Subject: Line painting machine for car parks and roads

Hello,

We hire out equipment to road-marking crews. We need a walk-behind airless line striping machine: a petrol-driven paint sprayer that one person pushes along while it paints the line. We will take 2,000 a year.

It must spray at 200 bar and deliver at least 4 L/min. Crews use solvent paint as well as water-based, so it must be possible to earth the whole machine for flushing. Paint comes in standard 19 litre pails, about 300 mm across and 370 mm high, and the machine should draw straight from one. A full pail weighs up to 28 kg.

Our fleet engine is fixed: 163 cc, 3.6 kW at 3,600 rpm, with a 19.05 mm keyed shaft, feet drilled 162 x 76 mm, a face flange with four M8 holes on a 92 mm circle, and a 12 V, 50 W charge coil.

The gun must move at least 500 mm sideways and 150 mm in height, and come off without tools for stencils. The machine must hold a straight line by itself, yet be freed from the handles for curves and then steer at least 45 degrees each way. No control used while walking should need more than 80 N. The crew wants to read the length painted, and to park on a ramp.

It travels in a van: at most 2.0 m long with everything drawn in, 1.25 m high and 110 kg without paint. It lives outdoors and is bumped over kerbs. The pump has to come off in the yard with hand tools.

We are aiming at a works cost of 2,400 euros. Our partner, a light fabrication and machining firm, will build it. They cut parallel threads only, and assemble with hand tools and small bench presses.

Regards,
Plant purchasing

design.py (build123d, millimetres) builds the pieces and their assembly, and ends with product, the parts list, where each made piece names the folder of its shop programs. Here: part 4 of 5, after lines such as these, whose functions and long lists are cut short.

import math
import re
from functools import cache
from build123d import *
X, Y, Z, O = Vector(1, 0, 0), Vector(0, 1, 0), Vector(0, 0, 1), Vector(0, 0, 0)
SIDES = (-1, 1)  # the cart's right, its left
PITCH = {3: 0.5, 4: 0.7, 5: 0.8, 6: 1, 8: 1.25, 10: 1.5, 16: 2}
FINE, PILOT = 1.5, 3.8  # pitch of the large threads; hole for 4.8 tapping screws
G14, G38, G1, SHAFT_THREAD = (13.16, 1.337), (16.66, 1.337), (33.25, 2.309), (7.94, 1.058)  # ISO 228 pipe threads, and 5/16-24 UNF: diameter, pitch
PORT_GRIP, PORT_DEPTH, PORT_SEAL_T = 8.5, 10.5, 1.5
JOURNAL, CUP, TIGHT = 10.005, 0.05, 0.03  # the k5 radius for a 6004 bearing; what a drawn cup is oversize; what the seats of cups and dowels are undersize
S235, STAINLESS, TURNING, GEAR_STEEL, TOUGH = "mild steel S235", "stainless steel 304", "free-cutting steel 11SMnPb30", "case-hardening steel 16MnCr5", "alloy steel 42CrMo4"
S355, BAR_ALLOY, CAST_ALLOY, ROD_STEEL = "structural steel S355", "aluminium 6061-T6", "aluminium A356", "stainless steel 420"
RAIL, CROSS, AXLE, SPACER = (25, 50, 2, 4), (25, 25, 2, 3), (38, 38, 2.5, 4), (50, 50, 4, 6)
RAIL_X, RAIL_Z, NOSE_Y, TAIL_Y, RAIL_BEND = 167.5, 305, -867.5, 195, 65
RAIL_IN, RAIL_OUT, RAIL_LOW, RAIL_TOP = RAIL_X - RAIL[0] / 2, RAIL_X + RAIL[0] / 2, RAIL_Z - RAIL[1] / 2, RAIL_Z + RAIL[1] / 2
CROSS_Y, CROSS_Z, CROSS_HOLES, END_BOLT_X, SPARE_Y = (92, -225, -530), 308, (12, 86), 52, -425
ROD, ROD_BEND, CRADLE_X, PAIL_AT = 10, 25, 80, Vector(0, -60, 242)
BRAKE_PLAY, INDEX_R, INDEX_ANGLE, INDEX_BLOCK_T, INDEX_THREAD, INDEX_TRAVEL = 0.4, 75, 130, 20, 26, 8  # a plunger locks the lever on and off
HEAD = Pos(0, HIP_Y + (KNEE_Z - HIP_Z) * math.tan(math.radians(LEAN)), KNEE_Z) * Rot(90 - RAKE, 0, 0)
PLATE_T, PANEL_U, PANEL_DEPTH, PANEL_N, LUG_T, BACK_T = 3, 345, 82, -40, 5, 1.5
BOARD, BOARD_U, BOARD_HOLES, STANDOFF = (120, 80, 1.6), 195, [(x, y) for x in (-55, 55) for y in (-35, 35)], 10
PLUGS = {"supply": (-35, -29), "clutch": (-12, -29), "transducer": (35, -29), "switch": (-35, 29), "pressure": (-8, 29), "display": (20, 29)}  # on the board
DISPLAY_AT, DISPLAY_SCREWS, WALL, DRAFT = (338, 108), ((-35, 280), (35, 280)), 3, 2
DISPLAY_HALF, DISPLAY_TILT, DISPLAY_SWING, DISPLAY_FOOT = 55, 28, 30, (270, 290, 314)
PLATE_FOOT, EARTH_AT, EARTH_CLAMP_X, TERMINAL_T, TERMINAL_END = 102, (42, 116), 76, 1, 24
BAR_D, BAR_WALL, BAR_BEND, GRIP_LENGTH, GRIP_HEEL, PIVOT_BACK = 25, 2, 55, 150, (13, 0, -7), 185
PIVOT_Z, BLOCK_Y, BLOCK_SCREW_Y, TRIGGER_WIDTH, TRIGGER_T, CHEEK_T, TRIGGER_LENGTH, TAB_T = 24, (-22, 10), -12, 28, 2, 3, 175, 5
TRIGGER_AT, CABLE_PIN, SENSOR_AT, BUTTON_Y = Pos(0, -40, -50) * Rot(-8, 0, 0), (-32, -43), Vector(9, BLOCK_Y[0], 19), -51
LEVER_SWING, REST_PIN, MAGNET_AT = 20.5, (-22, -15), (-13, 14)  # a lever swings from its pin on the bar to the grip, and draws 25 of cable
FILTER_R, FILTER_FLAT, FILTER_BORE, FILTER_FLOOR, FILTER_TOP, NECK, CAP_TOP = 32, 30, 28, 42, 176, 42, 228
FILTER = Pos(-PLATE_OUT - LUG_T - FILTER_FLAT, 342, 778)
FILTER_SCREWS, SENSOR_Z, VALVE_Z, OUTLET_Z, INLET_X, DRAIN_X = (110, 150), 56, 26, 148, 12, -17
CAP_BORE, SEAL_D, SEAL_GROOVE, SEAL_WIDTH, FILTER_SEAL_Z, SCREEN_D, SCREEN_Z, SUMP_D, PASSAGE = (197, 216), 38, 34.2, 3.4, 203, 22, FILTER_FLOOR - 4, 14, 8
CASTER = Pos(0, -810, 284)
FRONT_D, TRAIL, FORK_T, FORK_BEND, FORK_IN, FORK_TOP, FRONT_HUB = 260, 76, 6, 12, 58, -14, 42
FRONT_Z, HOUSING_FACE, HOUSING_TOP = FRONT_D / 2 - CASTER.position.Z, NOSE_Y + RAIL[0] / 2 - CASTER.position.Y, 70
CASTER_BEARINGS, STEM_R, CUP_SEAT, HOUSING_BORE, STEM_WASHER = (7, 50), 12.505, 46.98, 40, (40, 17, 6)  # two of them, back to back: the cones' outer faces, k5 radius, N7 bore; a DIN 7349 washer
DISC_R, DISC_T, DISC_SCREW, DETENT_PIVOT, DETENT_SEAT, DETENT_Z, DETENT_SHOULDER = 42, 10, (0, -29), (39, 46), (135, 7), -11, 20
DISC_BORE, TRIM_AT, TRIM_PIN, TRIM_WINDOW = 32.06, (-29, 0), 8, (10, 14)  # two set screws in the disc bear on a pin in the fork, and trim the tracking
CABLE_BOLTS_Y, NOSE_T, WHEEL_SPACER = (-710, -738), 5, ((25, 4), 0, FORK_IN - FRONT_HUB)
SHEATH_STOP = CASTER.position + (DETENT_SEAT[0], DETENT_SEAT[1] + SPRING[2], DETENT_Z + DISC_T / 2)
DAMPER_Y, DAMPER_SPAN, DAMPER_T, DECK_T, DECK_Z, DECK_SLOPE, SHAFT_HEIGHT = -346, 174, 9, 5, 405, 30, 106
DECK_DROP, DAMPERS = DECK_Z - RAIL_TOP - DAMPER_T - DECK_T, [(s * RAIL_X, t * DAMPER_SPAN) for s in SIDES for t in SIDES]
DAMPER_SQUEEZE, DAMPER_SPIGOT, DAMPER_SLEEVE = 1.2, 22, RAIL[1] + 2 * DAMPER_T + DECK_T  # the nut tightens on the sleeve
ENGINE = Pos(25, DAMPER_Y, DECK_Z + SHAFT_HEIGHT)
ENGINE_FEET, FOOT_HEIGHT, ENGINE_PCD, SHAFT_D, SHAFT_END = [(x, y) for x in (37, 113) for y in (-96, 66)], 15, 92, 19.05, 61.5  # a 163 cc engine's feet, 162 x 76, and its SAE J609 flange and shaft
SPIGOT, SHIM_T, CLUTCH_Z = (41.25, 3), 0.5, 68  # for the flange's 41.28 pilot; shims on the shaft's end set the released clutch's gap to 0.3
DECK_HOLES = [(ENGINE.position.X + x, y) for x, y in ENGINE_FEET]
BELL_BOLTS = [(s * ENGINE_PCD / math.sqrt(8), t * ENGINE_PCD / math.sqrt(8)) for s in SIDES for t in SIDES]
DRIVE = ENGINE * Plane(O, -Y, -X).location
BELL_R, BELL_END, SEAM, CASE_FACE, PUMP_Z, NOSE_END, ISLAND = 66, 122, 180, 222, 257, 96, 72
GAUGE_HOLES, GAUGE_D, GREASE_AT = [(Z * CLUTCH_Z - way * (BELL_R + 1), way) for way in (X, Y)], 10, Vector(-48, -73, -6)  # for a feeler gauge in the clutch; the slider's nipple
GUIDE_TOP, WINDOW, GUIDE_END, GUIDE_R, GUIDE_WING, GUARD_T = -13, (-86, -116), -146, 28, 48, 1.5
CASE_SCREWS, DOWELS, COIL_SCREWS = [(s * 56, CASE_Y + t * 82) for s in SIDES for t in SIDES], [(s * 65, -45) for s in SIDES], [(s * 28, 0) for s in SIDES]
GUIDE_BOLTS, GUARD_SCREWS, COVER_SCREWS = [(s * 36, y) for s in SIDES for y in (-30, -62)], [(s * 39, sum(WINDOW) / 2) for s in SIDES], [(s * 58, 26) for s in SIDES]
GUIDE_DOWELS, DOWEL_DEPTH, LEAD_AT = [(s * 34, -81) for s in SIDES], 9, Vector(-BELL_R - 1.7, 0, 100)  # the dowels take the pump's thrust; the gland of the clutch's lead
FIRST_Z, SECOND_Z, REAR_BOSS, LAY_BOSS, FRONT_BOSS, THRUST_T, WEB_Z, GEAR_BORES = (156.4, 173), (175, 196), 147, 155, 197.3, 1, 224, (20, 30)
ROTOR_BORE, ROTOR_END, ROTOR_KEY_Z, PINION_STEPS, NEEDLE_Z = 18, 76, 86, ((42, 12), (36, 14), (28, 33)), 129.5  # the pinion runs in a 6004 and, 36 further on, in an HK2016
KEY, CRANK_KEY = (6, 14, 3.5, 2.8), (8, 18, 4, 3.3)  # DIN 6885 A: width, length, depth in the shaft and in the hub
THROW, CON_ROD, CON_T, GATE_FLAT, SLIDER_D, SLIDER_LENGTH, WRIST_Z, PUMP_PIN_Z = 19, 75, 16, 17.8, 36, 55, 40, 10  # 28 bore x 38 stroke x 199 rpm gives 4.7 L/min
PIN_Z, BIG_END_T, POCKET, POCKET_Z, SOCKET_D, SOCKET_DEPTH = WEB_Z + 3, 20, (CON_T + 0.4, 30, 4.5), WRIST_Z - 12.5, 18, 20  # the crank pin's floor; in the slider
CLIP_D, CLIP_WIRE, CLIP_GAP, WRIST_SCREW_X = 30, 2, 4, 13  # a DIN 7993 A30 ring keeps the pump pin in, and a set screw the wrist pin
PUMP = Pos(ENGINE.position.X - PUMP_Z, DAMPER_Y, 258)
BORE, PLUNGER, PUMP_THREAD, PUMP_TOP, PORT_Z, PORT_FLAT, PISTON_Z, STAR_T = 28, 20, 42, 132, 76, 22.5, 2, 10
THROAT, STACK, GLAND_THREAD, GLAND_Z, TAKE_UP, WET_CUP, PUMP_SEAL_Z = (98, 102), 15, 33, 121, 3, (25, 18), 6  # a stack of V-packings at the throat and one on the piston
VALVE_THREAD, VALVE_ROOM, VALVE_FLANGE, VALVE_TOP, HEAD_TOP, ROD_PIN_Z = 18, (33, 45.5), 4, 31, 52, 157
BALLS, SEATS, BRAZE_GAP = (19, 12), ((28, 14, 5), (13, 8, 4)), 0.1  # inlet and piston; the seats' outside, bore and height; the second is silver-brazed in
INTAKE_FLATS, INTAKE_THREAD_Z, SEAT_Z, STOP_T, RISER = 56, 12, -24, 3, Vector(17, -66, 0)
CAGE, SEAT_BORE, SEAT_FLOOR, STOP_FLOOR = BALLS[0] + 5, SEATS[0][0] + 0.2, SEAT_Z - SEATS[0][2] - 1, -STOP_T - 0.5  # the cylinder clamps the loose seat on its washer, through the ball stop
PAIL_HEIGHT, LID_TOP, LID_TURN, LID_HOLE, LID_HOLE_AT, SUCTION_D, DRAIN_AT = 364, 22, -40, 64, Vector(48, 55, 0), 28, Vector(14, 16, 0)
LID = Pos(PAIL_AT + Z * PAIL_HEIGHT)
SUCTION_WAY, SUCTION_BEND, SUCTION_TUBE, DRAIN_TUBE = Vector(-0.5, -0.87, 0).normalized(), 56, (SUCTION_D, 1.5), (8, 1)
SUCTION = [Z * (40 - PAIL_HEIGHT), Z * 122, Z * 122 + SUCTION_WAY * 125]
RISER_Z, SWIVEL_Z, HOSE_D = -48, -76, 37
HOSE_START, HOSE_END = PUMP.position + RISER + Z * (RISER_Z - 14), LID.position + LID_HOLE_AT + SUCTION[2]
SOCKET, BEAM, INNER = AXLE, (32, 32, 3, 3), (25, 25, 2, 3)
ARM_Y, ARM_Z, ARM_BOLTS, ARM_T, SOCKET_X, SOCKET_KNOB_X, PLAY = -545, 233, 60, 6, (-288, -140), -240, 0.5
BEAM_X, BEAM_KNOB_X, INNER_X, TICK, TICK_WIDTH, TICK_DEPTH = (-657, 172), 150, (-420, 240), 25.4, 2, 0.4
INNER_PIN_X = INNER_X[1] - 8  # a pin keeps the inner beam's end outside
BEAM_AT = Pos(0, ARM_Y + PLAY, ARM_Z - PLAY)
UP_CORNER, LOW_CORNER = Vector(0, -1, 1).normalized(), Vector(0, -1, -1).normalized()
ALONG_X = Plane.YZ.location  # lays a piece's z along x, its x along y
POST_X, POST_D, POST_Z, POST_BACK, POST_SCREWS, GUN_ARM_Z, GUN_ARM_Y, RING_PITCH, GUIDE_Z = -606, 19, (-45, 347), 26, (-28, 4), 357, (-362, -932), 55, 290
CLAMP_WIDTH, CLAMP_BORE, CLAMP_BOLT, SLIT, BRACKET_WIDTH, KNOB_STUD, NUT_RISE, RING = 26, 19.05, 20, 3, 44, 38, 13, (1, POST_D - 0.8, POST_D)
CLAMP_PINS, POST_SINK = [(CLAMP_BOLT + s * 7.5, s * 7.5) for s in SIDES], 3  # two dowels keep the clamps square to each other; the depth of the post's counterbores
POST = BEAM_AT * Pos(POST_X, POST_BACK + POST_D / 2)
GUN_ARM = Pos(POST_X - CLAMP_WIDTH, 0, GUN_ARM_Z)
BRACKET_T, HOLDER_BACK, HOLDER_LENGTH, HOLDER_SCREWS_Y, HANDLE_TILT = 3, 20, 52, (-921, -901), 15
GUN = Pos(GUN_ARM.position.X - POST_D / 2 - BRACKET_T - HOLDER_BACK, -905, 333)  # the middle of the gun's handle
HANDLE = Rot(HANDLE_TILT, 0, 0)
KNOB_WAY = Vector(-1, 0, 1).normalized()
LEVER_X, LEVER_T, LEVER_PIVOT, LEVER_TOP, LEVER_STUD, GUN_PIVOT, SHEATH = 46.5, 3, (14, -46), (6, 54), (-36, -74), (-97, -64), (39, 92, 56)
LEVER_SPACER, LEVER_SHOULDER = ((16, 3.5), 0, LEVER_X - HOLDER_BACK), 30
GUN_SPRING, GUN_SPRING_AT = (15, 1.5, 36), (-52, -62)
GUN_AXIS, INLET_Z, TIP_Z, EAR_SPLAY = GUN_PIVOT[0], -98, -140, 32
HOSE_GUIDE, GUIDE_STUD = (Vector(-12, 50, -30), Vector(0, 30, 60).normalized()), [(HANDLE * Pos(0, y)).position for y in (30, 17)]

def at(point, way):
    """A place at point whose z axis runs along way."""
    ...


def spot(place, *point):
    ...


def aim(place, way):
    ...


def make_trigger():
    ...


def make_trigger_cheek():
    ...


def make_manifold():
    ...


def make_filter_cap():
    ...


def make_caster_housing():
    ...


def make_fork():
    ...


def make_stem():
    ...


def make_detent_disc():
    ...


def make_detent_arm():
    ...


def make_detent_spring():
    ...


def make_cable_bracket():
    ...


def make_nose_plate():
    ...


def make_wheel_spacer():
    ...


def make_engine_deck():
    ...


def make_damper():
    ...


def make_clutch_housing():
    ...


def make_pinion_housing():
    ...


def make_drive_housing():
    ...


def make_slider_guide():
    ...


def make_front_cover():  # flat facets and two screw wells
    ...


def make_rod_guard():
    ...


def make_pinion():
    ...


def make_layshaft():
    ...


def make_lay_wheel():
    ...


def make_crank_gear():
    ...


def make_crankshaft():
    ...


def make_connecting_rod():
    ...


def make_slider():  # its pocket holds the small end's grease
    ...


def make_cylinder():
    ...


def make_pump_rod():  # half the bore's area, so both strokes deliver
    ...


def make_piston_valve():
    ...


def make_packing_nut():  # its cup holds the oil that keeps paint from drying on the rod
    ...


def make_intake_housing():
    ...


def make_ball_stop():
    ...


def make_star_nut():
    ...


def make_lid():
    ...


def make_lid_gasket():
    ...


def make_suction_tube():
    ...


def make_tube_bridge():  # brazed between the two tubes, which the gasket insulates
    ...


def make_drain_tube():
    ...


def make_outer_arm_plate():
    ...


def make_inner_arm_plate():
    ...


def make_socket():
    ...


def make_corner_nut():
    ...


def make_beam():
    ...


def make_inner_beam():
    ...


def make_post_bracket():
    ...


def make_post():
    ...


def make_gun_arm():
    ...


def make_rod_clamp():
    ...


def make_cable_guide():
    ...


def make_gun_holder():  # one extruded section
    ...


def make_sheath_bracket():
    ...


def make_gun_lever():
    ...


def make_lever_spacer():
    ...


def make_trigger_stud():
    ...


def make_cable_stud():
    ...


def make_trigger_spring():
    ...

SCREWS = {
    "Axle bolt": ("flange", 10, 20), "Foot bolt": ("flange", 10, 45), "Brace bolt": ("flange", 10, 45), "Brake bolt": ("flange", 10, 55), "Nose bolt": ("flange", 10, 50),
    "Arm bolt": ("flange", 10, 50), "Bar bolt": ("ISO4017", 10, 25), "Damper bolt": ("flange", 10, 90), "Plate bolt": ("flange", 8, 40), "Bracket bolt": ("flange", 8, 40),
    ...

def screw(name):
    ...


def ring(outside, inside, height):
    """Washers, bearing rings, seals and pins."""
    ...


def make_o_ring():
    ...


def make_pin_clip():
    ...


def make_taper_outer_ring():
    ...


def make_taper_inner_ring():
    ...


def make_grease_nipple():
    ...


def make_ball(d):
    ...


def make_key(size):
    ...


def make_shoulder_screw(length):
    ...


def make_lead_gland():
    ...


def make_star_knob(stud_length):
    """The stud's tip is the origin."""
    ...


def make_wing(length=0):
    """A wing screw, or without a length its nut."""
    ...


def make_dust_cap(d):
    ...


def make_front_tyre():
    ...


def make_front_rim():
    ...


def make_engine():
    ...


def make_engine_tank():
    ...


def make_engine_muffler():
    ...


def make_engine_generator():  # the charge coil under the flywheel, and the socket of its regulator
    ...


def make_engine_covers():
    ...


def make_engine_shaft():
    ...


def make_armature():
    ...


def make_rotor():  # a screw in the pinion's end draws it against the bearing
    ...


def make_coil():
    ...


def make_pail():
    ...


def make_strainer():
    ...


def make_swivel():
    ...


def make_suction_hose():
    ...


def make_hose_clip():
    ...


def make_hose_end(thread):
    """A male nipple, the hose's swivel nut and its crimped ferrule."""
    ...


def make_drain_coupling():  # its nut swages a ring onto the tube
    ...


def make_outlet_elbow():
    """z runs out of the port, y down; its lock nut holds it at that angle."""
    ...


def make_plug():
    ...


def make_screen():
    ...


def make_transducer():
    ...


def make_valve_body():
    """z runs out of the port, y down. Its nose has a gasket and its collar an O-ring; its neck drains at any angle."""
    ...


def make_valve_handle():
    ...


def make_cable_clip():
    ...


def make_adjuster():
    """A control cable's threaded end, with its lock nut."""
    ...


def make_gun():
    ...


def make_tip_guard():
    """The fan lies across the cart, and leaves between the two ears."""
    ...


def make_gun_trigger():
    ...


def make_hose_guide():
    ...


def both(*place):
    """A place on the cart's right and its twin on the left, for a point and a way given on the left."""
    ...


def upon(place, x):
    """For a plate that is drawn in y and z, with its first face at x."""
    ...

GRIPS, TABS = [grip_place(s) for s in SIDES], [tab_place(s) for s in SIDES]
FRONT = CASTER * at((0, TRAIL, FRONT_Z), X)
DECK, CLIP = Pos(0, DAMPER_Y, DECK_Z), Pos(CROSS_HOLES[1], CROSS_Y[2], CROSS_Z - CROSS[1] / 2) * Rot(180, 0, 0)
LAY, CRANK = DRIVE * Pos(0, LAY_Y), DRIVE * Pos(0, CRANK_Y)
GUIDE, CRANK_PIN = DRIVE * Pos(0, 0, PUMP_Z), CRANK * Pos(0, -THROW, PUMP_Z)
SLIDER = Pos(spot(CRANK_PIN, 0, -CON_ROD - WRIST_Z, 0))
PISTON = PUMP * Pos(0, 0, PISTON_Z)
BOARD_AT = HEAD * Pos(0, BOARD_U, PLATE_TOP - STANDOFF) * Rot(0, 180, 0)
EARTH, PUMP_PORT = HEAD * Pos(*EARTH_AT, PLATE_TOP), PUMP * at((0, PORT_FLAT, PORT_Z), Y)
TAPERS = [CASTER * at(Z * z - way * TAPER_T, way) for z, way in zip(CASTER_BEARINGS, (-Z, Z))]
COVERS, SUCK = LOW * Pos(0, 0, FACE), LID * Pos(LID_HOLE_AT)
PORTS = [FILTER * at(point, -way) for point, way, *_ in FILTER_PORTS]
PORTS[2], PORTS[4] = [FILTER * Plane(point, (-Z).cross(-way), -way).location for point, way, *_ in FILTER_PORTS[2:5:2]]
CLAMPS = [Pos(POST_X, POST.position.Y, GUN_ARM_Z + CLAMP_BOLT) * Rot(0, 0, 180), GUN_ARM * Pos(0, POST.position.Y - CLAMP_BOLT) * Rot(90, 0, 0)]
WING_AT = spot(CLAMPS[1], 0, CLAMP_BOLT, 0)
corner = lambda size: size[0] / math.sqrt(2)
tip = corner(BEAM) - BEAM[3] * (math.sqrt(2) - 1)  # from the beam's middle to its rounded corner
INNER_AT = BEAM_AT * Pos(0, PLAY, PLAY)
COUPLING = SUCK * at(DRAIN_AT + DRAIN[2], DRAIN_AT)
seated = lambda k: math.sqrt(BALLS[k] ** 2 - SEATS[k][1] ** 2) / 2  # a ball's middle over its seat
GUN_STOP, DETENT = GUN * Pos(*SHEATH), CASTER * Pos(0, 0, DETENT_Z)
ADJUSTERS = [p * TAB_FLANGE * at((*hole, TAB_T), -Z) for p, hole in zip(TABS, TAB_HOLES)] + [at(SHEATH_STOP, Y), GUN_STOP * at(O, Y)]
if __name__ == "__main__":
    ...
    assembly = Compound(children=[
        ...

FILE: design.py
        *[p * at((0, BLOCK_SCREW_Y, -BAR_D / 2), -Z) * screw("Block screw") for p in GRIPS],  # Block screw
        *[p * TRIGGER_AT * make_trigger() for p in GRIPS],  # Trigger
        *[upon(p, x) * make_trigger_cheek() for p in GRIPS for x in (-TRIGGER_WIDTH / 2 - CHEEK_T, TRIGGER_WIDTH / 2)],  # Trigger cheek
        *[p * at((-17.5, *REST_PIN), X) * ring(5, 3, 35) for p in GRIPS],  # Rest pin
        *[p * at((-17.5, *CABLE_PIN), X) * ring(5, 3, 35) for p in GRIPS],  # Cable pin
        GRIPS[0] * at((TRIGGER_WIDTH / 2, *MAGNET_AT), X) * ring(6, 0, 3),  # Lever magnet
        *[p * at((-TRIGGER_WIDTH / 2 - CHEEK_T - 0.2, 0, PIVOT_Z), -X) * screw("Pivot screw") for p in GRIPS],  # Pivot screw
        *[p * at((TRIGGER_WIDTH / 2 + CHEEK_T + 0.2, 0, PIVOT_Z), X) * screw("Pivot nut") for p in GRIPS],  # Pivot nut
        FILTER * make_manifold(),  # Manifold
        FILTER * make_filter_cap(),  # Filter cap
        FILTER * make_screen(),  # Screen
        *[p * make_o_ring() for p in (FILTER * Pos(0, 0, FILTER_SEAL_Z), PUMP * Pos(0, 0, PUMP_SEAL_Z))],  # O-ring
        *[FILTER * at((FILTER_FLAT + LUG_T, 0, z), X) * screw("Filter bolt") for z in FILTER_SCREWS],  # Filter bolt
        *[p * ring(21, 17, PORT_SEAL_T) for p in (PORTS[0], PUMP_PORT, PORTS[4])],  # Port seal
        *[p * ring(18, 14, PORT_SEAL_T) for p in PORTS[1::2]],  # Small port seal
        *[p * make_hose_end(G38) for p in (PORTS[0], PUMP_PORT)],  # Hose end
        PORTS[1] * make_hose_end(G14),  # Drain end
        PORTS[2] * make_valve_body(),  # Drain valve
        PORTS[2] * make_valve_handle(),  # Drain handle
        PORTS[3] * make_transducer(),  # Transducer
        PORTS[4] * make_outlet_elbow(),  # Outlet elbow
        PORTS[5] * make_plug(),  # Port plug
        CASTER * make_caster_housing(),  # Caster housing
        *[p * make_taper_outer_ring() for p in TAPERS],  # Taper cup
        *[p * make_taper_inner_ring() for p in TAPERS],  # Taper cone
        CASTER * ring(47.2, 29.6, CASTER_BEARINGS[0] - 0.1),  # Stem seal
        CASTER * Pos(0, 0, HOUSING_TOP) * make_dust_cap(47),  # Caster cap
        CASTER * make_fork(),  # Fork
        CASTER * make_stem(),  # Stem
        CASTER * Pos(0, 0, CASTER_BEARINGS[1]) * ring(*STEM_WASHER),  # Stem washer
        CASTER * Pos(0, 0, CASTER_BEARINGS[1] + STEM_WASHER[2]) * screw("Stem nut"),  # Stem nut
        CASTER * Pos(0, 0, FORK_TOP) * make_detent_disc(),  # Detent disc
        CASTER * at((*DISC_SCREW, FORK_TOP - FORK_T), -Z) * screw("Disc bolt"),  # Disc bolt
        CASTER * Pos(*TRIM_AT, FORK_TOP - FORK_T) * ring(TRIM_PIN, 0, 16),  # Trim pin
        *[CASTER * at((TRIM_AT[0], s * (TRIM_PIN / 2 + SCREWS["Trim screw"][2]), FORK_TOP + DISC_T / 2), Y * s) * screw("Trim screw") for s in SIDES],  # Trim screw
        DETENT * make_detent_arm(),  # Detent arm
        DETENT * Pos(*DETENT_PIVOT, DISC_T) * make_shoulder_screw(DETENT_SHOULDER),  # Detent screw
        at(SHEATH_STOP, -Y) * make_detent_spring(),  # Detent spring
        upon(Pos(), RAIL_IN - BRACKET_T) * make_cable_bracket(),  # Cable bracket
        CLIP * make_cable_clip(),  # Cable clip
        *[p * screw("Bracket bolt") for p in [at((RAIL_OUT, y, RAIL_Z), X) for y in CABLE_BOLTS_Y] + [CLIP * at(Z * -CROSS[1], -Z)]],  # Bracket bolt
        *[p * screw("Bracket nut") for p in [at((RAIL_IN - BRACKET_T, y, RAIL_Z), -X) for y in CABLE_BOLTS_Y] + [CLIP * Pos(0, 0, 2)]],  # Bracket nut
        *[p * make_adjuster() for p in ADJUSTERS],  # Adjuster
        *[p * Pos(0, 0, t) * screw("Adjuster nut") for p, t in zip(ADJUSTERS, (TAB_T, TAB_T, BRACKET_T, BRACKET_T))],  # Adjuster nut
        Pos(0, NOSE_Y - RAIL[0] / 2, RAIL_Z) * Rot(90, 0, 0) * make_nose_plate(),  # Nose plate
        *[p * screw("Nose bolt") for p in both((END_BOLT_X, NOSE_Y - RAIL[0] / 2 - NOSE_T, RAIL_Z), -Y)],  # Nose bolt
        FRONT * make_front_tyre(),  # Front tyre
        FRONT * make_front_rim(),  # Front rim
        *[FRONT * Pos(0, 0, z) * make_wheel_spacer() for z in (-FORK_IN, FRONT_HUB)],  # Wheel spacer
        FRONT * Pos(0, 0, FORK_IN + FORK_T + 3) * screw("Fork bolt"),  # Fork bolt
        FRONT * at(Z * (-FORK_IN - FORK_T - 3), -Z) * screw("Fork nut"),  # Fork nut
        DECK * make_engine_deck(),  # Engine deck
        *[at((x, DAMPER_Y + y, RAIL_TOP + up * (2 * DAMPER_T + DECK_T)), Z * (1 - 2 * up)) * make_damper() for up in (0, 1) for x, y in DAMPERS],  # Damper
        *[Pos(x, DAMPER_Y + y, RAIL_LOW + DAMPER_SLEEVE) * ring(30, 10.5, 2.5) for x, y in DAMPERS],  # Damper washer
        *[at((x, DAMPER_Y + y, RAIL_LOW), -Z) * screw("Damper bolt") for x, y in DAMPERS],  # Damper bolt
        *[Pos(x, DAMPER_Y + y, RAIL_LOW + DAMPER_SLEEVE + 2.5) * screw("Damper nut") for x, y in DAMPERS],  # Damper nut
        ENGINE * make_engine(),  # Engine
        ENGINE * make_engine_tank(),  # Engine tank
        ENGINE * make_engine_muffler(),  # Engine muffler
        ENGINE * make_engine_covers(),  # Engine covers
        ENGINE * make_engine_generator(),  # Engine generator
        DRIVE * make_engine_shaft(),  # Engine shaft
        *[DECK * at((x, y, -DECK_T), -Z) * screw("Engine bolt") for x, y in DECK_HOLES],  # Engine bolt
        *[DECK * Pos(*p, FOOT_HEIGHT + TERMINAL_T * (p == DECK_HOLES[3])) * screw("Engine nut") for p in DECK_HOLES],  # Engine nut
        DRIVE * make_clutch_housing(),  # Clutch housing
        *[DRIVE * Pos(x, y, 6) * screw("Bell bolt") for x, y in BELL_BOLTS],  # Bell bolt
        DRIVE * at(LEAD_AT, -X) * make_lead_gland(),  # Lead gland
        DRIVE * make_armature(),  # Clutch armature
        DRIVE * Pos(0, 0, SHAFT_END) * ring(18, 12, SHIM_T),  # Clutch shim
        DRIVE * Pos(0, 0, SHAFT_END + SHIM_T + 2) * screw("Shaft screw"),  # Shaft screw
        DRIVE * make_rotor(),  # Clutch rotor
        DRIVE * at(Z * ROTOR_END, -Z) * ring(22, 6.6, 2),  # Rotor washer
        DRIVE * at(Z * (ROTOR_END - 2), -Z) * screw("Rotor screw"),  # Rotor screw
        DRIVE * make_coil(),  # Clutch coil
        *[DRIVE * at((x, y, 92), -Z) * screw("Coil screw") for x, y in COIL_SCREWS],  # Coil screw
        DRIVE * make_pinion_housing(),  # Pinion housing
        *[DRIVE * Pos(x, y, z) * ring(6, 0, 16) for z in (BELL_END - 6, SEAM - 10) for x, y in DOWELS],  # Dowel
        DRIVE * make_drive_housing(),  # Drive housing
        *[DRIVE * at((x, y, BELL_END - 6), -Z) * screw("Case bolt") for x, y in CASE_SCREWS],  # Case bolt
        DRIVE * make_pinion(),  # Pinion
        DRIVE * Pos(0, 0, NOSE_END) * ring(42, 27, 12),  # Outer ring
        DRIVE * Pos(0, 0, NOSE_END) * ring(26.9, 20, 12),  # Inner ring
        DRIVE * Pos(0, 0, NEEDLE_Z) * ring(26 + CUP, 20.03, 16),  # Pinion bearing
        LAY * make_layshaft(),  # Layshaft
        LAY * make_lay_wheel(),  # Lay wheel
        CRANK * make_crank_gear(),  # Crank gear
        CRANK * make_crankshaft(),  # Crankshaft
        *[p * Pos(d / 2, 0, z) * make_key(KEY) for p, d, z in ((DRIVE, ROTOR_BORE, ROTOR_KEY_Z), (LAY, GEAR_BORES[0], sum(FIRST_Z) / 2))],  # Key
        CRANK * Pos(GEAR_BORES[1] / 2, 0, sum(SECOND_Z) / 2) * make_key(CRANK_KEY),  # Crank key
        *[LAY * Pos(0, 0, z) * ring(22 + CUP, 16.03, 16) for z in (LAY_BOSS - 16.5, FRONT_BOSS + 0.5)],  # Layshaft bearing
        CRANK * Pos(0, 0, REAR_BOSS - 16.5) * ring(26 + CUP, 20.03, 16),  # Crank bearing
        CRANK * Pos(0, 0, CASE_FACE - 20.5) * ring(42 + CUP, 35.03, 20),  # Main bearing
        *[LAY * Pos(0, 0, z) * ring(29, 16.1, THRUST_T) for z in (LAY_BOSS, FRONT_BOSS - THRUST_T)],  # Layshaft washer
        CRANK * Pos(0, 0, REAR_BOSS) * ring(35, 20.1, THRUST_T),  # Crank washer
        CRANK * Pos(0, 0, FRONT_BOSS - THRUST_T) * ring(52, 35.1, THRUST_T),  # Main washer
        CRANK * Pos(0, -THROW, PIN_Z) * ring(20, 0, 40),  # Crank pin
        CRANK_PIN * make_connecting_rod(),  # Connecting rod
        CRANK_PIN * Pos(0, 0, -BIG_END_T / 2) * ring(26 + CUP, 20.03, BIG_END_T),  # Big end bearing
        CRANK_PIN * Pos(0, -CON_ROD, -7.5) * ring(14, 12.04, 15),  # Small end bush
        SLIDER * make_slider(),  # Slider
        SLIDER * at((-16, 0, WRIST_Z), X) * ring(12, 0, 32),  # Wrist pin
        SLIDER * Pos(WRIST_SCREW_X, 0, WRIST_Z + 6 + SCREWS["Wrist screw"][2]) * screw("Wrist screw"),  # Wrist screw
        SLIDER * at((-13, 0, PUMP_PIN_Z), X) * ring(10, 0, 26),  # Pump pin
        SLIDER * Pos(0, 0, PUMP_PIN_Z) * Rot(0, 0, 90) * make_pin_clip(),  # Pin clip
        GUIDE * make_slider_guide(),  # Slider guide
        GUIDE * at(GREASE_AT, -X) * make_grease_nipple(),  # Grease nipple
        *[DRIVE * Pos(x, y, CASE_FACE - DOWEL_DEPTH) * ring(8, 0, 20) for x, y in GUIDE_DOWELS],  # Guide dowel
        *[GUIDE * Pos(x, y, 2) * screw("Guide screw") for x, y in GUIDE_BOLTS],  # Guide screw
        GUIDE * Pos(0, sum(WINDOW) / 2) * make_rod_guard(),  # Rod guard
        *[GUIDE * Pos(x, y, 2 + GUARD_T) * screw("Guard bolt") for x, y in GUARD_SCREWS],  # Guard bolt
        DRIVE * make_front_cover(),  # Front cover

        *[DRIVE * Pos(x, y, CASE_FACE + WALL) * screw("Cover screw") for x, y in COVER_SCREWS],  # Cover screw
        PUMP * make_cylinder(),  # Cylinder
        PISTON * make_pump_rod(),  # Pump rod
        PISTON * make_piston_valve(),  # Piston valve
        PISTON * at(Z * VALVE_TOP, -Z) * ring(*SEATS[1]),  # Piston seat
        *[p * ring(BORE + 0.5, PLUNGER - 0.5, STACK) for p in (PISTON * Pos(0, 0, VALVE_FLANGE), PUMP * at(Z * (THROAT[1] + STACK), -Z))],  # Packing
        PUMP * make_packing_nut(),  # Packing nut
        PUMP * make_intake_housing(),  # Intake housing
        PUMP * Pos(0, 0, SEAT_FLOOR) * ring(*SEATS[0][:2], 1),  # Seat washer
        PUMP * at(Z * SEAT_Z, -Z) * ring(*SEATS[0]),  # Inlet seat
        PUMP * make_ball_stop(),  # Ball stop
        PUMP * Pos(0, 0, SEAT_Z + seated(0)) * make_ball(BALLS[0]),  # Inlet ball
        PISTON * Pos(0, 0, VALVE_TOP + seated(1)) * make_ball(BALLS[1]),  # Piston ball
        Pos(spot(GUIDE, 0, GUIDE_END - STAR_T, 0)) * make_star_nut(),  # Star nut
        PUMP * make_swivel(),  # Swivel
        Pos(0, 0, 0) * make_suction_hose(),  # Suction hose

        *[p * make_hose_clip() for p in (at(HOSE_START + Z * 14, Z) * Rot(0, 0, -60), Plane(HOSE_END - SUCTION_WAY * 16, Z, SUCTION_WAY).location)],  # Hose clip
        Pos(PAIL_AT) * make_pail(),  # Pail
        LID * make_lid(),  # Lid
        SUCK * Pos(0, 0, LID_TOP) * make_lid_gasket(),  # Lid gasket
        SUCK * make_suction_tube(),  # Suction tube
        SUCK * Plane(Z * (LID_TOP + 12), DRAIN_AT, Z).location * make_tube_bridge(),  # Tube bridge
        SUCK * Pos(SUCTION[0]) * make_strainer(),  # Strainer
        SUCK * Pos(DRAIN_AT) * make_drain_tube(),  # Drain tube
        COUPLING * make_drain_coupling(),  # Drain coupling
        upon(Pos(0, ARM_Y, ARM_Z), -RAIL_OUT - ARM_T) * make_outer_arm_plate(),  # Outer arm plate
        upon(Pos(0, ARM_Y, ARM_Z), -RAIL_IN) * make_inner_arm_plate(),  # Inner arm plate
        Pos(0, ARM_Y, ARM_Z) * ALONG_X * make_socket(),  # Socket
        *[at((-RAIL_OUT - ARM_T, ARM_Y + s * ARM_BOLTS, RAIL_Z), -X) * screw("Arm bolt") for s in SIDES],  # Arm bolt
        *[at((-RAIL_IN + ARM_T, ARM_Y + s * ARM_BOLTS, RAIL_Z), X) * screw("Arm nut") for s in SIDES],  # Arm nut
        *[Plane(p + way * corner(size), X.cross(way), way).location * make_corner_nut() for p, way, size in ((Vector(SOCKET_KNOB_X, ARM_Y, ARM_Z), UP_CORNER, SOCKET), (spot(BEAM_AT, BEAM_KNOB_X), LOW_CORNER, BEAM))],  # Corner nut
        BEAM_AT * ALONG_X * make_beam(),  # Beam
        INNER_AT * ALONG_X * make_inner_beam(),  # Inner beam
        INNER_AT * Pos(INNER_PIN_X, 0, -17.5) * ring(5, 3, 35),  # Rest pin
        upon(BEAM_AT, POST_X) * make_post_bracket(),  # Post bracket
        at(spot(BEAM_AT, SOCKET_KNOB_X) + UP_CORNER * tip, UP_CORNER) * make_star_knob(22),  # Short knob
        GUN * HANDLE * at(Z * 4 + KNOB_WAY * (4 * math.sqrt(2) + 8), KNOB_WAY) * make_star_knob(22),  # Short knob
        at(spot(BEAM_AT, POST_X) + LOW_CORNER * tip, LOW_CORNER) * make_star_knob(KNOB_STUD),  # Long knob
        at(spot(INNER_AT, BEAM_KNOB_X) + LOW_CORNER * (tip - corner(BEAM) + corner(INNER)), LOW_CORNER) * make_star_knob(22),  # Short knob
        POST * make_post(),  # Post
        *[POST * at((0, POST_D / 2 - POST_SINK, z), Y) * screw("Post screw") for z in POST_SCREWS],  # Post screw
        POST * Pos(0, 0, GUIDE_Z) * Rot(0, 0, 90) * make_cable_guide(),  # Cable guide
        *[p * make_rod_clamp() for p in CLAMPS],  # Rod clamp
        *[CLAMPS[0] * at((CLAMP_WIDTH / 2 - 6, y, z), X) * ring(4, 0, 12) for y, z in CLAMP_PINS],  # Clamp dowel
        at(WING_AT + X * 1.5 * CLAMP_WIDTH, X) * make_wing(65),  # Wing screw
        at(WING_AT - X * CLAMP_WIDTH / 2, -X) * make_wing(),  # Wing nut
        GUN_ARM * Pos(0, GUN_ARM_Y[0]) * Rot(90, 0, 0) * make_gun_arm(),  # Gun arm
        GUN * HANDLE * make_gun_holder(),  # Gun holder
        upon(GUN, HOLDER_BACK) * make_sheath_bracket(),  # Sheath bracket
        *[GUN_ARM * at((POST_D / 2, y, 0), X) * screw("Holder screw") for y in HOLDER_SCREWS_Y],  # Holder screw
        upon(GUN, LEVER_X) * make_gun_lever(),  # Gun lever
        GUN * at((HOLDER_BACK, *LEVER_PIVOT), X) * make_lever_spacer(),  # Lever spacer
        GUN * at((HOLDER_BACK, *LEVER_PIVOT), X) * make_shoulder_screw(LEVER_SHOULDER),  # Lever screw
        GUN * at((LEVER_X, *LEVER_STUD), -X) * make_trigger_stud(),  # Trigger stud
        GUN * at((LEVER_X, *LEVER_TOP), -X) * make_cable_stud(),  # Cable stud
        *[GUN * at((LEVER_X + LEVER_T, *p), X) * screw("Stud nut") for p in (LEVER_STUD, LEVER_TOP)],  # Stud nut
        GUN * make_gun(),  # Gun
        GUN * make_tip_guard(),  # Tip guard
        GUN * make_gun_trigger(),  # Gun trigger
        GUN * Pos(0, *GUN_SPRING_AT) * make_trigger_spring(),  # Trigger spring
        GUN * make_hose_guide(),  # Hose guide
    ])

    def made(material, finish, *names, **more):
        return {name: {"folder": name.lower().replace(" ", "_"), "material": material, "finish": finish, **more} for name in names}

    def unit(title, material, finish, *threads, **more):
        return {"bought": title, "material": material, "finish": finish, **({"threads": list(threads)} if threads else {}), **more}

    def thread(male, size, start, end):
        return {"male": male, "d": size[0], "pitch": size[1], "from": Vector(start), "to": Vector(end)}

    def standard(kind, d, length):
        if kind == "flange":
            return unit(f"hex flange bolt M{d} x {length}, class 8.8, zinc plated, DIN 6921", "steel, class 8.8", "zinc steel", thread(True, (d, PITCH[d]), O, Z * -length))
        if kind == "ISO4014":  # the front wheel runs on its plain shank
            return unit(f"hexagon bolt M{d} x {length}, class 8.8, zinc plated, ISO 4014", "steel, class 8.8", "zinc steel", thread(True, (d, PITCH[d]), Z * (2 * d + 12 - length), Z * -length))
        return {"bought": f"{kind} {d}x{length}" if kind == "TAPPING" else f"{kind} M{d}x{length}" if length else f"{kind} M{d}"}

    def n(name, *numbers):
        return [f"{name}-{k}" for k in numbers or (1,)]

    def each(text):
        """Copies by name; without a number, the first; "Pin-1/3" is Pin-1 and Pin-3."""
        return [f"{name}-{k}" for name, numbers in re.findall(r"(\w[^,/\d]*?)(?:-([\d/]+))?(?:, |$)", text) for k in (numbers or "1").split("/")]

    def join(how, base, others):
        return [[other, *each(base), how] for other in each(others)]

    def put(names, way, travel, **more):
        return {"put": [names] if names[0] == "@" else each(names), "from": Vector(way), "travel": travel, **more}

    def one_by_one(names, way, travel):
        return [put(name, way, travel) for name in names.split(", ")]

    def group(name, first, *steps):
        return {"group": name, "steps": [{"put": each(first)}, *steps]}

    def fit(name, *numbers, aside=None):
        """Screws and nuts go on along their own axes; in a narrow place they are brought in from the side."""
        places = [kid.location for kid in assembly.children if kid.label == name]
        ways = {f"{name}-{k}": aim(places[k - 1], Z) for k in numbers or range(1, len(places) + 1)}
        return [{"put": [copy], "path": [way * 18, aside]} if aside else put(copy, way, SCREWS[name][2] + 14) for copy, way in ways.items()]

    def hinge(name, on, place, way=Z, limits=None, **more):
        return {"name": name, "type": "hinge", "on": on, "moves": name, "at": place.position, "axis": aim(place, way), **({"range": limits} if limits else {}), **more}

    def slide(name, on, place, way, limits, **more):
        return hinge(name, on, place, way, limits, **more) | {"type": "slide"}

    def cable(d, finish, *points):
        """Points are on the frame unless a body is named; a third item is the direction there."""
        points = [p if isinstance(p[0], str) else ("frame", p) for p in [p if isinstance(p, tuple) else tuple(p) for p in points]]
        spots = [Vector(p[1]) for p in points]
        ways = [Vector(p[2]) if p[2:] else spots[min(k + 1, len(spots) - 1)] - spots[max(k - 1, 0)] for k, p in enumerate(points)]
        return {"d": d, "finish": finish, "through": [[p[0], q, way.normalized()] for p, q, way in zip(points, spots, ways)]}

    def on(body, *points):
        return [(body, p) for p in points]

    def leads(count, plug, *points, across=X, to="frame"):
        """Wires side by side, from a plug on the board."""
        path = [spot(BOARD_AT, *PLUGS[plug], z) for z in (BOARD[2], 18)] + [Vector(p) for p in points]
        return [cable(2, colour, *[(to if p is path[-1] else "frame", p + (across if p in path[-2:] else X) * 2.5 * ((count - 1) / 2 - k)) for p in path]) for k, colour in enumerate(("red plastic", "black plastic", "white plastic")[:count])]

    def tie(d, finish, place, width, length, body="frame"):
        return cable(d, finish, *[(body, spot(place, width / 2 * math.cos(k * math.pi / 4), length / 2 * math.sin(k * math.pi / 4))) for k in range(9)])

    def mouth(place, z, sign=1, body="frame"):
        return body, spot(place, 0, 0, z), aim(place, Z * sign)

    def eye(body, k):
        """A control wire's eye turns on the lever's cable pin."""
        pin = spot(GRIPS[k], 0, *CABLE_PIN)
        return body, pin, ADJUSTERS[k].position - pin

    def tail(terminal, sign):
        return "frame", spot(terminal, TERMINAL_END, 0, 2.6), aim(terminal, X * sign)

    LIGHT, GREY, DARK, HOSE = "#d9dadc paint", "#85878a paint", "#55575a paint", "#6f7174 rubber"
    ENGINE_NAME, GUN_NAME = "small petrol engine 163 cc, 3.6 kW, shaft 19.05 mm, with 12 V 50 W charge coil and regulator", "airless spray gun, 250 bar, with 0.019 in line tip and guard"
    REAR, FRONT_WHEEL, VALVE = "pneumatic wheel 4.80-8, 420 x 105, bore 20, with bearings", "pneumatic wheel 3.00-4, 260 x 85, bore 16, with bearings", "drain and relief valve G3/8, opens at 250 bar, with handle, seat gasket and O-ring"
    POT, THROTTLE, PLUNGER_NAME = "rotary potentiometer 24 mm, 10k linear, M8, knurled shaft", "panel throttle control with friction lever", "index plunger M16x1.5, pin 8, travel 8, with rest position"
    OUT, UP, AHEAD, BACK = -X, aim(HEAD, Y), aim(HEAD, Z), aim(HEAD, -Z)
    coil = [(x * (172 + 15 * (k % 3)), 374 + 15 * (k // 3) + 38 * z, 505 + z * (222 + 15 * (k % 3))) for k in range(9) for x, z in ((-1, -0.45), (-0.6, -0.97), (0.6, -0.97), (1, -0.45), (1, 0.45), (0.6, 0.97), (-0.6, 0.97), (-1, 0.45))]
    head = lambda *points: [spot(HEAD, *p) for p in points]
    loom = lambda x: head((x - 20, 125, 16), (x - 20, 98, 18), (x, 55, -4)) + [(x, 304, 600), (x, 268, 420), (x, 225, 366), (x + 90, 150, 342), (x + 108, 60, 332), (x + 112, -110, 350)]
    product = {
        "name": "Walk-behind airless line striper", "yearly": 2000,
        "pieces": {
            **made(S235, LIGHT, "Frame half", "Cross member", "Axle spacer", "Cradle rod", "Strap loop", "Sleeve", "Small sleeve", "Damper sleeve", "Index block", "Axle", "Axle stub", "Pickup bracket", "Upright", "Foot plate", "Foot tube", "Upright tie", "Hose hook", "Apron", "Handlebar", "Bar ear", "Cable tab", "Trigger", "Trigger cheek"),
            **made(S235, GREY, "Brace", "Brake lever", "Brake shoe", "Control plate", "Bar lug", "Filter bracket", "Display bracket", "Back cover", "Nose plate", "Cable bracket", "Engine deck", "Outer arm plate", "Inner arm plate", "Socket", "Sheath bracket", "Gun lever"),
            **made(S355, DARK, "Fork", "Stem"), **made(S235, DARK, "Rod guard"),
            **made(S235, "zinc steel", "Brake bush", "Detent disc", "Detent arm", "Wheel spacer", "Beam", "Inner beam", "Corner nut", "Lever spacer", "Star nut", "Pickup ring"),
            **made(TURNING, "zinc steel", "Post", "Gun arm", "Trigger stud", "Cable stud"),
            **made("ASA", "#b4b6b9 plastic", "Shroud", "Battery cover"), **made("ASA", "#55575a plastic", "Front cover"), **made("HDPE", "#c4c6c8 plastic", "Lid"),
            **made("rubber EPDM", "#505255 rubber", "Grip", "Damper"), **made("rubber NBR", "#c4c6c8 rubber", "Lid gasket"), **made("FR4", "green", "Board"),
            **made(BAR_ALLOY, "aluminium", "Manifold", "Filter cap"), **made(BAR_ALLOY, "#85878a aluminium", "Pivot block", "Post bracket", "Rod clamp", "Gun holder"),
            **made(CAST_ALLOY, DARK, "Clutch housing", "Drive housing"), **made(CAST_ALLOY, GREY, "Pinion housing"),
            **made("ductile iron", DARK, "Caster housing"), **made("cast iron", DARK, "Slider guide"), **made("ductile iron", "iron", "Connecting rod"),
            **made(GEAR_STEEL, "steel", "Pinion", "Layshaft", "Crankshaft", "Lay wheel", "Crank gear"), **made(TOUGH, "steel", "Slider"),
            **made(STAINLESS, "#9a9c9f steel", "Cylinder", "Packing nut", "Intake housing", "Ball stop", "Suction tube", "Drain tube", "Tube bridge", "Detent spring", "Trigger spring"),
            **made(ROD_STEEL, "#9a9c9f steel", "Pump rod", "Piston valve"), **made(STAINLESS, "#9a9c9f steel", "Cable guide", flexible=True),  # the guide and the springs are of spring-hard wire
            **{name: standard(*size) for name, size in SCREWS.items() if name != "Shaft screw"},
            "Shaft screw": unit("button head screw 5/16-24 UNF x 3/4", "alloy steel", "blackened steel", thread(True, SHAFT_THREAD, O, Z * -19)),
            **{name: {"bought": size} for name, size in (("Washer", "ISO7089 M16"), ("Bar washer", "ISO7089 M10"), ("Standoff", "STANDOFF M3x10"), ("Outer ring", "BEARING 6004"), ("Inner ring", "BEARING 6004"), ("Lead gland", "GLAND M12"),
                                                         ("Dowel", "ISO2338 6x16"), ("Guide dowel", "ISO2338 8x20"), ("Clamp dowel", "ISO2338 4x12"), ("Trim pin", "ISO2338 8x16"), ("Lever magnet", "MAGNET 6x3"))},
            "O-ring": unit("O-ring 34 x 2.5, PTFE-encapsulated", "rubber FKM in a PTFE jacket", "black rubber"),
            "Packing": unit("V-packing set 20 x 28 x 15 with its glands, 400 bar", "leather and UHMWPE", "tan"),
            **{name: unit("lapped valve seat {} x {} x {}".format(*size), "tungsten carbide", "steel") for name, size in zip(("Inlet seat", "Piston seat"), SEATS)},
            **{name: unit(f"sealing ring {size} x 1.5, DIN 7603 A", "soft aluminium", "aluminium") for name, size in (("Port seal", "17 x 21"), ("Small port seal", "14 x 18"))},
            "Stem washer": unit("heavy washer DIN 7349 M16, 17 x 40 x 6", "steel", "zinc steel"), "Seat washer": unit("flat sealing washer 14 x 28 x 1", "PA6", "white plastic"), "Stem seal": unit("shaft seal 30 x 47 x 7, DIN 3760 A", "rubber NBR", "black rubber", grams=15),
            **{name: unit(f"hardened dowel pin DIN 6325 {size}, ground to h6", "hardened steel", "ground steel") for name, size in (("Crank pin", "20 x 40"), ("Wrist pin", "12 x 32"))},
            "Pump pin": unit("hardened pull dowel 10 x 26, ISO 8735", "hardened steel", "steel"),
            "Pin clip": unit("round wire snap ring DIN 7993 A30, on a shaft 30, wire 2", "spring steel", "steel, oiled"),
            "Small end bush": unit("wrapped bush 12 x 14 x 15 with grease pockets, ISO 3547", "steel-backed bronze", "bronze"),
            "Grease nipple": unit("grease nipple A M6, DIN 71412", "steel", "zinc steel", thread(True, (6, 1), O, Z * -5.5)),
            **{name: unit(f"thrust washer {size}", "hardened spring steel", "steel") for name, size in (("Layshaft washer", "AS1629"), ("Crank washer", "AS2035"), ("Main washer", "AS3552"))},
            **{name: unit("taper roller bearing 32005, 25 x 47 x 15", "bearing steel 100Cr6", "ground steel", grams=grams) for name, grams in (("Taper cup", 36), ("Taper cone", 74))},
            "Clutch shim": unit("shim ring 12 x 18 x 0.5, DIN 988", "steel", "steel"), "Rotor washer": unit("large washer M6, ISO 7094", "steel", "zinc steel"),
            **{name: unit(f"drawn cup needle bearing {size}", "bearing steel", "steel") for name, size in (("Layshaft bearing", "HK1616"), ("Crank bearing", "HK2016"), ("Pinion bearing", "HK2016"), ("Main bearing", "HK3520"), ("Big end bearing", "HK2020-2RS, sealed"))},
            **{name: unit(f"stainless valve ball {d} mm", "hardened stainless steel", "steel") for name, d in zip(("Inlet ball", "Piston ball"), BALLS)},
            **{name: unit(f"slotted spring pin {size}, ISO 8752", "spring steel", "blackened steel") for name, size in (("Stop pin", "6 x 12"), ("Rest pin", "5 x 35"), ("Cable pin", "5 x 35"))},
            "Index plunger": unit(PLUNGER_NAME, "zinc steel", "zinc steel", thread(True, (16, FINE), -Z, Z * -INDEX_THREAD), grams=35), "Index pin": unit(PLUNGER_NAME, "steel pin with a PA6 knob", "black plastic", grams=35),
            "Lever sensor": unit("magnetic proximity switch 4 x 26, 12 V", STAINLESS, "steel"), "Grommet": unit("rubber grommet for a 12 mm hole, 12 x 8, 3 mm panel", "rubber", "black rubber", flexible=True),
            "Wheel pickup": unit("inductive proximity switch M12 x 80, 12 V, range 4", "brass", "nickel", thread(True, (12, 1), O, Z * 80), grams=40), "Pickup nut": unit("thin nut M12 x 1", "brass", "nickel", thread(False, (12, 1), O, Z * 4)),
            "Push button": unit("clamp-on handlebar push button for a 25 bar, 12 V", "PA6", "black plastic"),

            "Earth terminal": unit("ring terminal M8, 4 mm2", "tinned copper", "tin"), "Earth clamp": unit("spring earthing clamp", "pressed steel", "zinc steel", grams=60),
            "Key": unit("parallel key A 6 x 6 x 14, DIN 6885", "steel C45", "steel"), "Crank key": unit("parallel key A 8 x 7 x 18, DIN 6885", "steel C45", "steel"),
            **{name: unit("large washer M10, ISO 7093", "steel", "zinc steel") for name in ("Damper washer", "Brake washer")},
            **{name: unit(f"shoulder screw 8 x {length}, M6, ISO 7379, 12.9", "alloy steel 12.9", "blackened steel", thread(True, (6, 1), O, Z * -11)) for name, length in (("Detent screw", DETENT_SHOULDER), ("Lever screw", LEVER_SHOULDER))},
            **{name: unit(f"four-arm star knob 64, M10 x {length} stud", "PA6 on a steel stud", "#66686b plastic", thread(True, (10, 1.5), O, Z * length), grams=70) for name, length in (("Short knob", 22), ("Long knob", KNOB_STUD))},
            "Wing screw": unit("wing screw M8 x 65, DIN 316", "steel", "zinc steel", thread(True, (8, 1.25), O, Z * -65)), "Wing nut": unit("wing nut M8, DIN 315", "steel", "zinc steel", thread(False, (8, 1.25), O, Z * 10)),
            "Rear tyre": unit(REAR, "rubber", "#85878a rubber", grams=2600), "Rear rim": unit(REAR, S235, "white paint", grams=2400),
            "Front tyre": unit(FRONT_WHEEL, "rubber", "#626467 rubber", grams=900), "Front rim": unit(FRONT_WHEEL, S235, "white paint", grams=900),
            "Dust cap": unit("hub dust cap 42", "pressed steel", GREY), "Caster cap": unit("hub dust cap 47", "pressed steel", GREY),
            "Engine": unit(ENGINE_NAME, "cast aluminium", "#8c8e91 aluminium", *[thread(False, (8, 1.25), (0, y, z), (18, y, z)) for y, z in BELL_BOLTS], grams=10900),
            "Engine tank": unit(ENGINE_NAME, "steel", "white paint", grams=900), "Engine muffler": unit(ENGINE_NAME, "pressed steel", "#77797c paint", grams=1200),
            "Engine covers": unit(ENGINE_NAME, "pressed steel", LIGHT, grams=1500), "Engine generator": unit(ENGINE_NAME, "steel and copper", "black plastic", grams=400),
            "Engine shaft": unit(ENGINE_NAME, "forged steel", "steel", thread(False, SHAFT_THREAD, Z * SHAFT_END, Z * (SHAFT_END - 22)), grams=250),
            "Clutch armature": unit("4 in electromagnetic clutch: armature on a leaf spring, with hub, bore 19.05", "steel", "steel"), "Clutch rotor": unit("4 in electromagnetic clutch: rotor with the magnet poles, bore 18 with keyway", "magnet steel", "steel"),
            "Clutch coil": unit("4 in electromagnetic clutch: field coil 12 V 18 W", "steel and copper", "zinc steel"),
            "Pail": unit("19 litre paint pail", "HDPE", "white plastic"), "Strainer": unit("push-on inlet strainer, 16 mesh", "rubber NBR round a stainless mesh", "black rubber", grams=60), "Screen": unit("manifold filter, 50 mesh", STAINLESS, "steel", grams=30),
            "Swivel": unit("180 degree suction swivel G1, with its seal", STAINLESS, "#85878a steel", thread(False, G1, Z * -56, Z * -41)),
            "Suction hose": unit("nylon-lined suction hose 27 x 37", "rubber NBR", "#808285 rubber", tube=HOSE_D), "Hose clip": unit("worm-drive hose clip 32-50", STAINLESS, "steel"),

            **{name: unit(title, STAINLESS, "steel", thread(True, size, O, Z * -PORT_GRIP)) for name, title, size in (
                ("Hose end", "wire-braided airless hose end with G3/8 nipple, 250 bar", G38), ("Drain end", "wire-braided airless hose end with G1/4 nipple, 250 bar", G14), ("Outlet elbow", "adjustable G3/8 elbow with wire-braided airless hose end, 250 bar", G38),
                ("Port plug", "screw plug G1/4, DIN 910", G14), ("Transducer", "pressure transducer 0-250 bar, 5 V, output 0.5 to 4.5 V, G1/4", G14), ("Drain valve", VALVE, G38))},
            "Drain handle": unit(VALVE, "PA6 on a stainless stem", "#66686b plastic", grams=70), "Drain coupling": unit("compression coupling for 8 mm tube, with crimped hose end", STAINLESS, "steel"),
            "Display": unit("12 V display unit with two M6 inserts", "ABS", "black plastic", *[thread(False, (6, 1), X * s * (DISPLAY_HALF - BRACKET_T), X * s * (DISPLAY_HALF - 14)) for s in SIDES], grams=280),
            "Display knob": unit("T-knob M6 x 12", "PA6 on a steel stud", "#66686b plastic", thread(True, (6, 1), O, Z * -12), grams=20),
            "Potentiometer": unit(POT, "zinc steel", "zinc steel", thread(True, (8, 0.75), O, Z * 5), grams=20), "Potentiometer shaft": unit(POT, "aluminium", "aluminium"), "Pressure knob": unit("push-on control knob 28 for a knurled 6 mm shaft", "ABS", "black plastic"),
            "Panel nut": unit("panel nut M8 x 0.75", "brass", "nickel", thread(False, (8, 0.75), O, Z * 2.5)), "Switch": unit("rocker switch 31 x 25, 2-pole, 16 A", "PA6", "black plastic"),
            "Throttle": unit(THROTTLE, "steel", "zinc steel"), "Throttle lever": unit(THROTTLE, "PA6", "#55575a plastic"),
            "Cable clip": unit("P-clip 10 for M8, DIN 3016", "steel", "zinc steel"), "Adjuster": unit("control cable adjuster M8, with lock nut", "steel", "zinc steel", thread(True, (8, 1.25), O, Z * 24)),
            "Gun": unit(GUN_NAME, "aluminium", "#85878a aluminium", thread(True, (22, 1.8), (0, GUN_AXIS, -112), (0, GUN_AXIS, -124)), thread(False, (8, 1.25), *GUIDE_STUD), grams=480),
            "Tip guard": unit(GUN_NAME, "PA6", "#d9dadc plastic", thread(False, (22, 1.8), (0, GUN_AXIS, -112), (0, GUN_AXIS, -124))), "Gun trigger": unit(GUN_NAME, "steel", "zinc steel"),
            "Hose guide": unit("spring hose guide with an M8 stud", STAINLESS, "#44464a steel", thread(True, (8, 1.25), *GUIDE_STUD))},
        "bodies": {
            "frame": [], **{f"{side} wheel": n("Rear tyre", k) + n("Rear rim", k) + n("Dust cap", k) + n("Pickup ring") * (k == 1) for k, side in ((1, "right"), (2, "left"))},
            "fork": each("Fork, Stem, Stem nut, Stem washer, Washer-3/4, Taper cone-1/2, Detent disc, Disc bolt, Trim pin, Trim screw-1/2, Wheel spacer-1, Wheel spacer-2, Fork bolt, Fork nut"),
            "front wheel": each("Front tyre, Front rim"), "detent": each("Detent arm, Detent screw"), "brake": each("Brake lever, Brake shoe, Stop pin-1, Stop pin-2"),
            "plunger": n("Index pin"), "display": each("Display, Display knob-1/2"),
            "handlebar": each("Handlebar, Bar ear-1/2, Cable tab-1/2, Adjuster-1/2, Adjuster nut-1/2, Grip-1/2, Pivot block-1/2, Lever sensor, Push button, Block screw-1/2, Pivot screw-1/2, Pivot nut-1/2"),
            "trigger": each("Trigger-1, Trigger cheek-1/2, Rest pin-1, Cable pin-1, Lever magnet"), "caster lever": each("Trigger-2, Trigger cheek-3/4, Rest pin-2, Cable pin-2"),
            "engine": each("Engine shaft, Clutch shim, Shaft screw, Clutch armature, Clutch rotor, Rotor washer, Rotor screw, Pinion, Key-1, Inner ring"), "layshaft": each("Layshaft, Lay wheel, Key-2"),
            "crank": each("Crankshaft, Crank gear, Crank key, Crank pin"), "rod": each("Connecting rod, Big end bearing, Small end bush"),
            "piston": each("Slider, Wrist pin, Wrist screw, Pump pin, Pin clip, Pump rod, Piston valve, Piston seat, Packing-1"), "inlet ball": n("Inlet ball"), "piston ball": n("Piston ball"),
            "drain": n("Drain handle"), "pressure": each("Potentiometer shaft, Pressure knob"), "throttle": n("Throttle lever"),
            "reach": each("Beam, Corner nut-2, Short knob-3"), "inner beam": each("Inner beam, Rest pin-3"), "post": each("Post bracket, Long knob-1, Post, Post screw-1/2, Cable guide"),
            "height": each("Rod clamp-1/2, Clamp dowel-1/2, Wing screw, Wing nut"),
            "arm": each("Gun arm, Gun holder, Sheath bracket, Holder screw-1, Holder screw-2, Adjuster-4, Adjuster nut-4, Lever spacer, Lever screw, Short knob-2, Gun, Tip guard, Hose guide, Trigger spring"),
            "gun lever": each("Gun lever, Trigger stud, Cable stud, Stud nut-1, Stud nut-2"), "gun": n("Gun trigger")},
        "joins": [  # welds are MIG fillets; those of the sleeves are ground flush
            *join("weld", "Frame half-1", "Frame half-2, Cross member-1, Cross member-2, Cross member-3, Axle spacer-1, Strap loop-1, Cradle rod-1, Sleeve-1/3/5/7/9, Small sleeve-1/3, Damper sleeve-1/2"),
            *join("weld", "Frame half-2", "Cross member-1, Cross member-2, Cross member-3, Axle spacer-2, Strap loop-2, Cradle rod-2, Sleeve-2/4/6/8/10, Small sleeve-2/4, Damper sleeve-3/4, Index block"),
            *join("weld", "Cross member-2", "Cradle rod-1, Cradle rod-2"), *join("weld", "Cross member-3", "Small sleeve-9"),
            *join("weld", "Axle", "Axle stub-1, Axle stub-2, Pickup bracket"), *join("weld", "Foot plate", "Foot tube, Upright-1, Upright-2"),
            *join("weld", "Upright-1", "Foot tube, Upright tie, Hose hook-1/3, Sleeve-11, Small sleeve-5/7"), *join("weld", "Upright-2", "Foot tube, Upright tie, Hose hook-2/4, Sleeve-12, Small sleeve-6/8"),
            *join("weld", "Brake lever", "Brake shoe"), *join("weld", "Control plate", "Bar lug-1, Bar lug-2, Filter bracket"), *join("weld", "Handlebar", "Bar ear-1, Bar ear-2, Cable tab-1, Cable tab-2"),
            *join("weld", "Trigger-1", "Trigger cheek-1, Trigger cheek-2"), *join("weld", "Trigger-2", "Trigger cheek-3, Trigger cheek-4"), *join("weld", "Fork", "Stem"),
            *join("weld", "Socket", "Outer arm plate, Inner arm plate, Corner nut-1"), *join("weld", "Beam", "Corner nut-2"),
            *join("press", "Rear rim-1", "Dust cap-1"), *join("press", "Rear rim-2", "Dust cap-2"), *join("press", "Caster housing", "Caster cap, Taper cup-1/2, Stem seal"), *join("press", "Fork", "Trim pin"),
            *join("press", "Brake lever", "Stop pin-1, Stop pin-2"), *join("glue", "Pivot block-1", "Lever sensor-1"), *join("glue", "Rear rim-1", "Pickup ring"), *join("clamp", "Handlebar", "Push button"),
            *join("press", "Rest pin-1", "Trigger cheek-1/2"), *join("press", "Rest pin-2", "Trigger cheek-3/4"), *join("glue", "Trigger cheek-2", "Lever magnet-1"),
            *join("press", "Cable pin-1", "Trigger cheek-1/2"), *join("press", "Cable pin-2", "Trigger cheek-3/4"), *join("clamp", "Control plate", "Earth clamp"), *join("crimp", "Drain tube", "Drain coupling"),
            *join("press", "Display bracket", "Stop pin-3/4"), *join("press", "Inner beam", "Rest pin-3"), *join("solder", "Tube bridge", "Suction tube, Drain tube"), *join("solder", "Piston valve", "Piston seat"),  # silver braze, by torch
            *join("press", "Handlebar", "Grip-1, Grip-2"), *join("press", "Control plate", "Standoff-1, Standoff-2, Standoff-3, Standoff-4"), *join("snap", "Control plate", "Switch, Grommet-1/2"),
            *join("press", "Pinion housing", "Dowel-1, Dowel-2, Dowel-3, Dowel-4, Layshaft bearing-1, Crank bearing, Pinion bearing"), *join("press", "Drive housing", "Layshaft bearing-2, Main bearing, Guide dowel-1/2"),
            *join("press", "Pinion", "Inner ring"), *join("press", "Layshaft", "Lay wheel"), *join("press", "Crankshaft", "Crank gear, Crank pin"),
            *join("press", "Connecting rod", "Big end bearing, Small end bush"), *join("press", "Slider", "Wrist pin"), *join("snap", "Slider", "Pin clip"),
            *join("magnet", "Clutch rotor", "Clutch armature"),
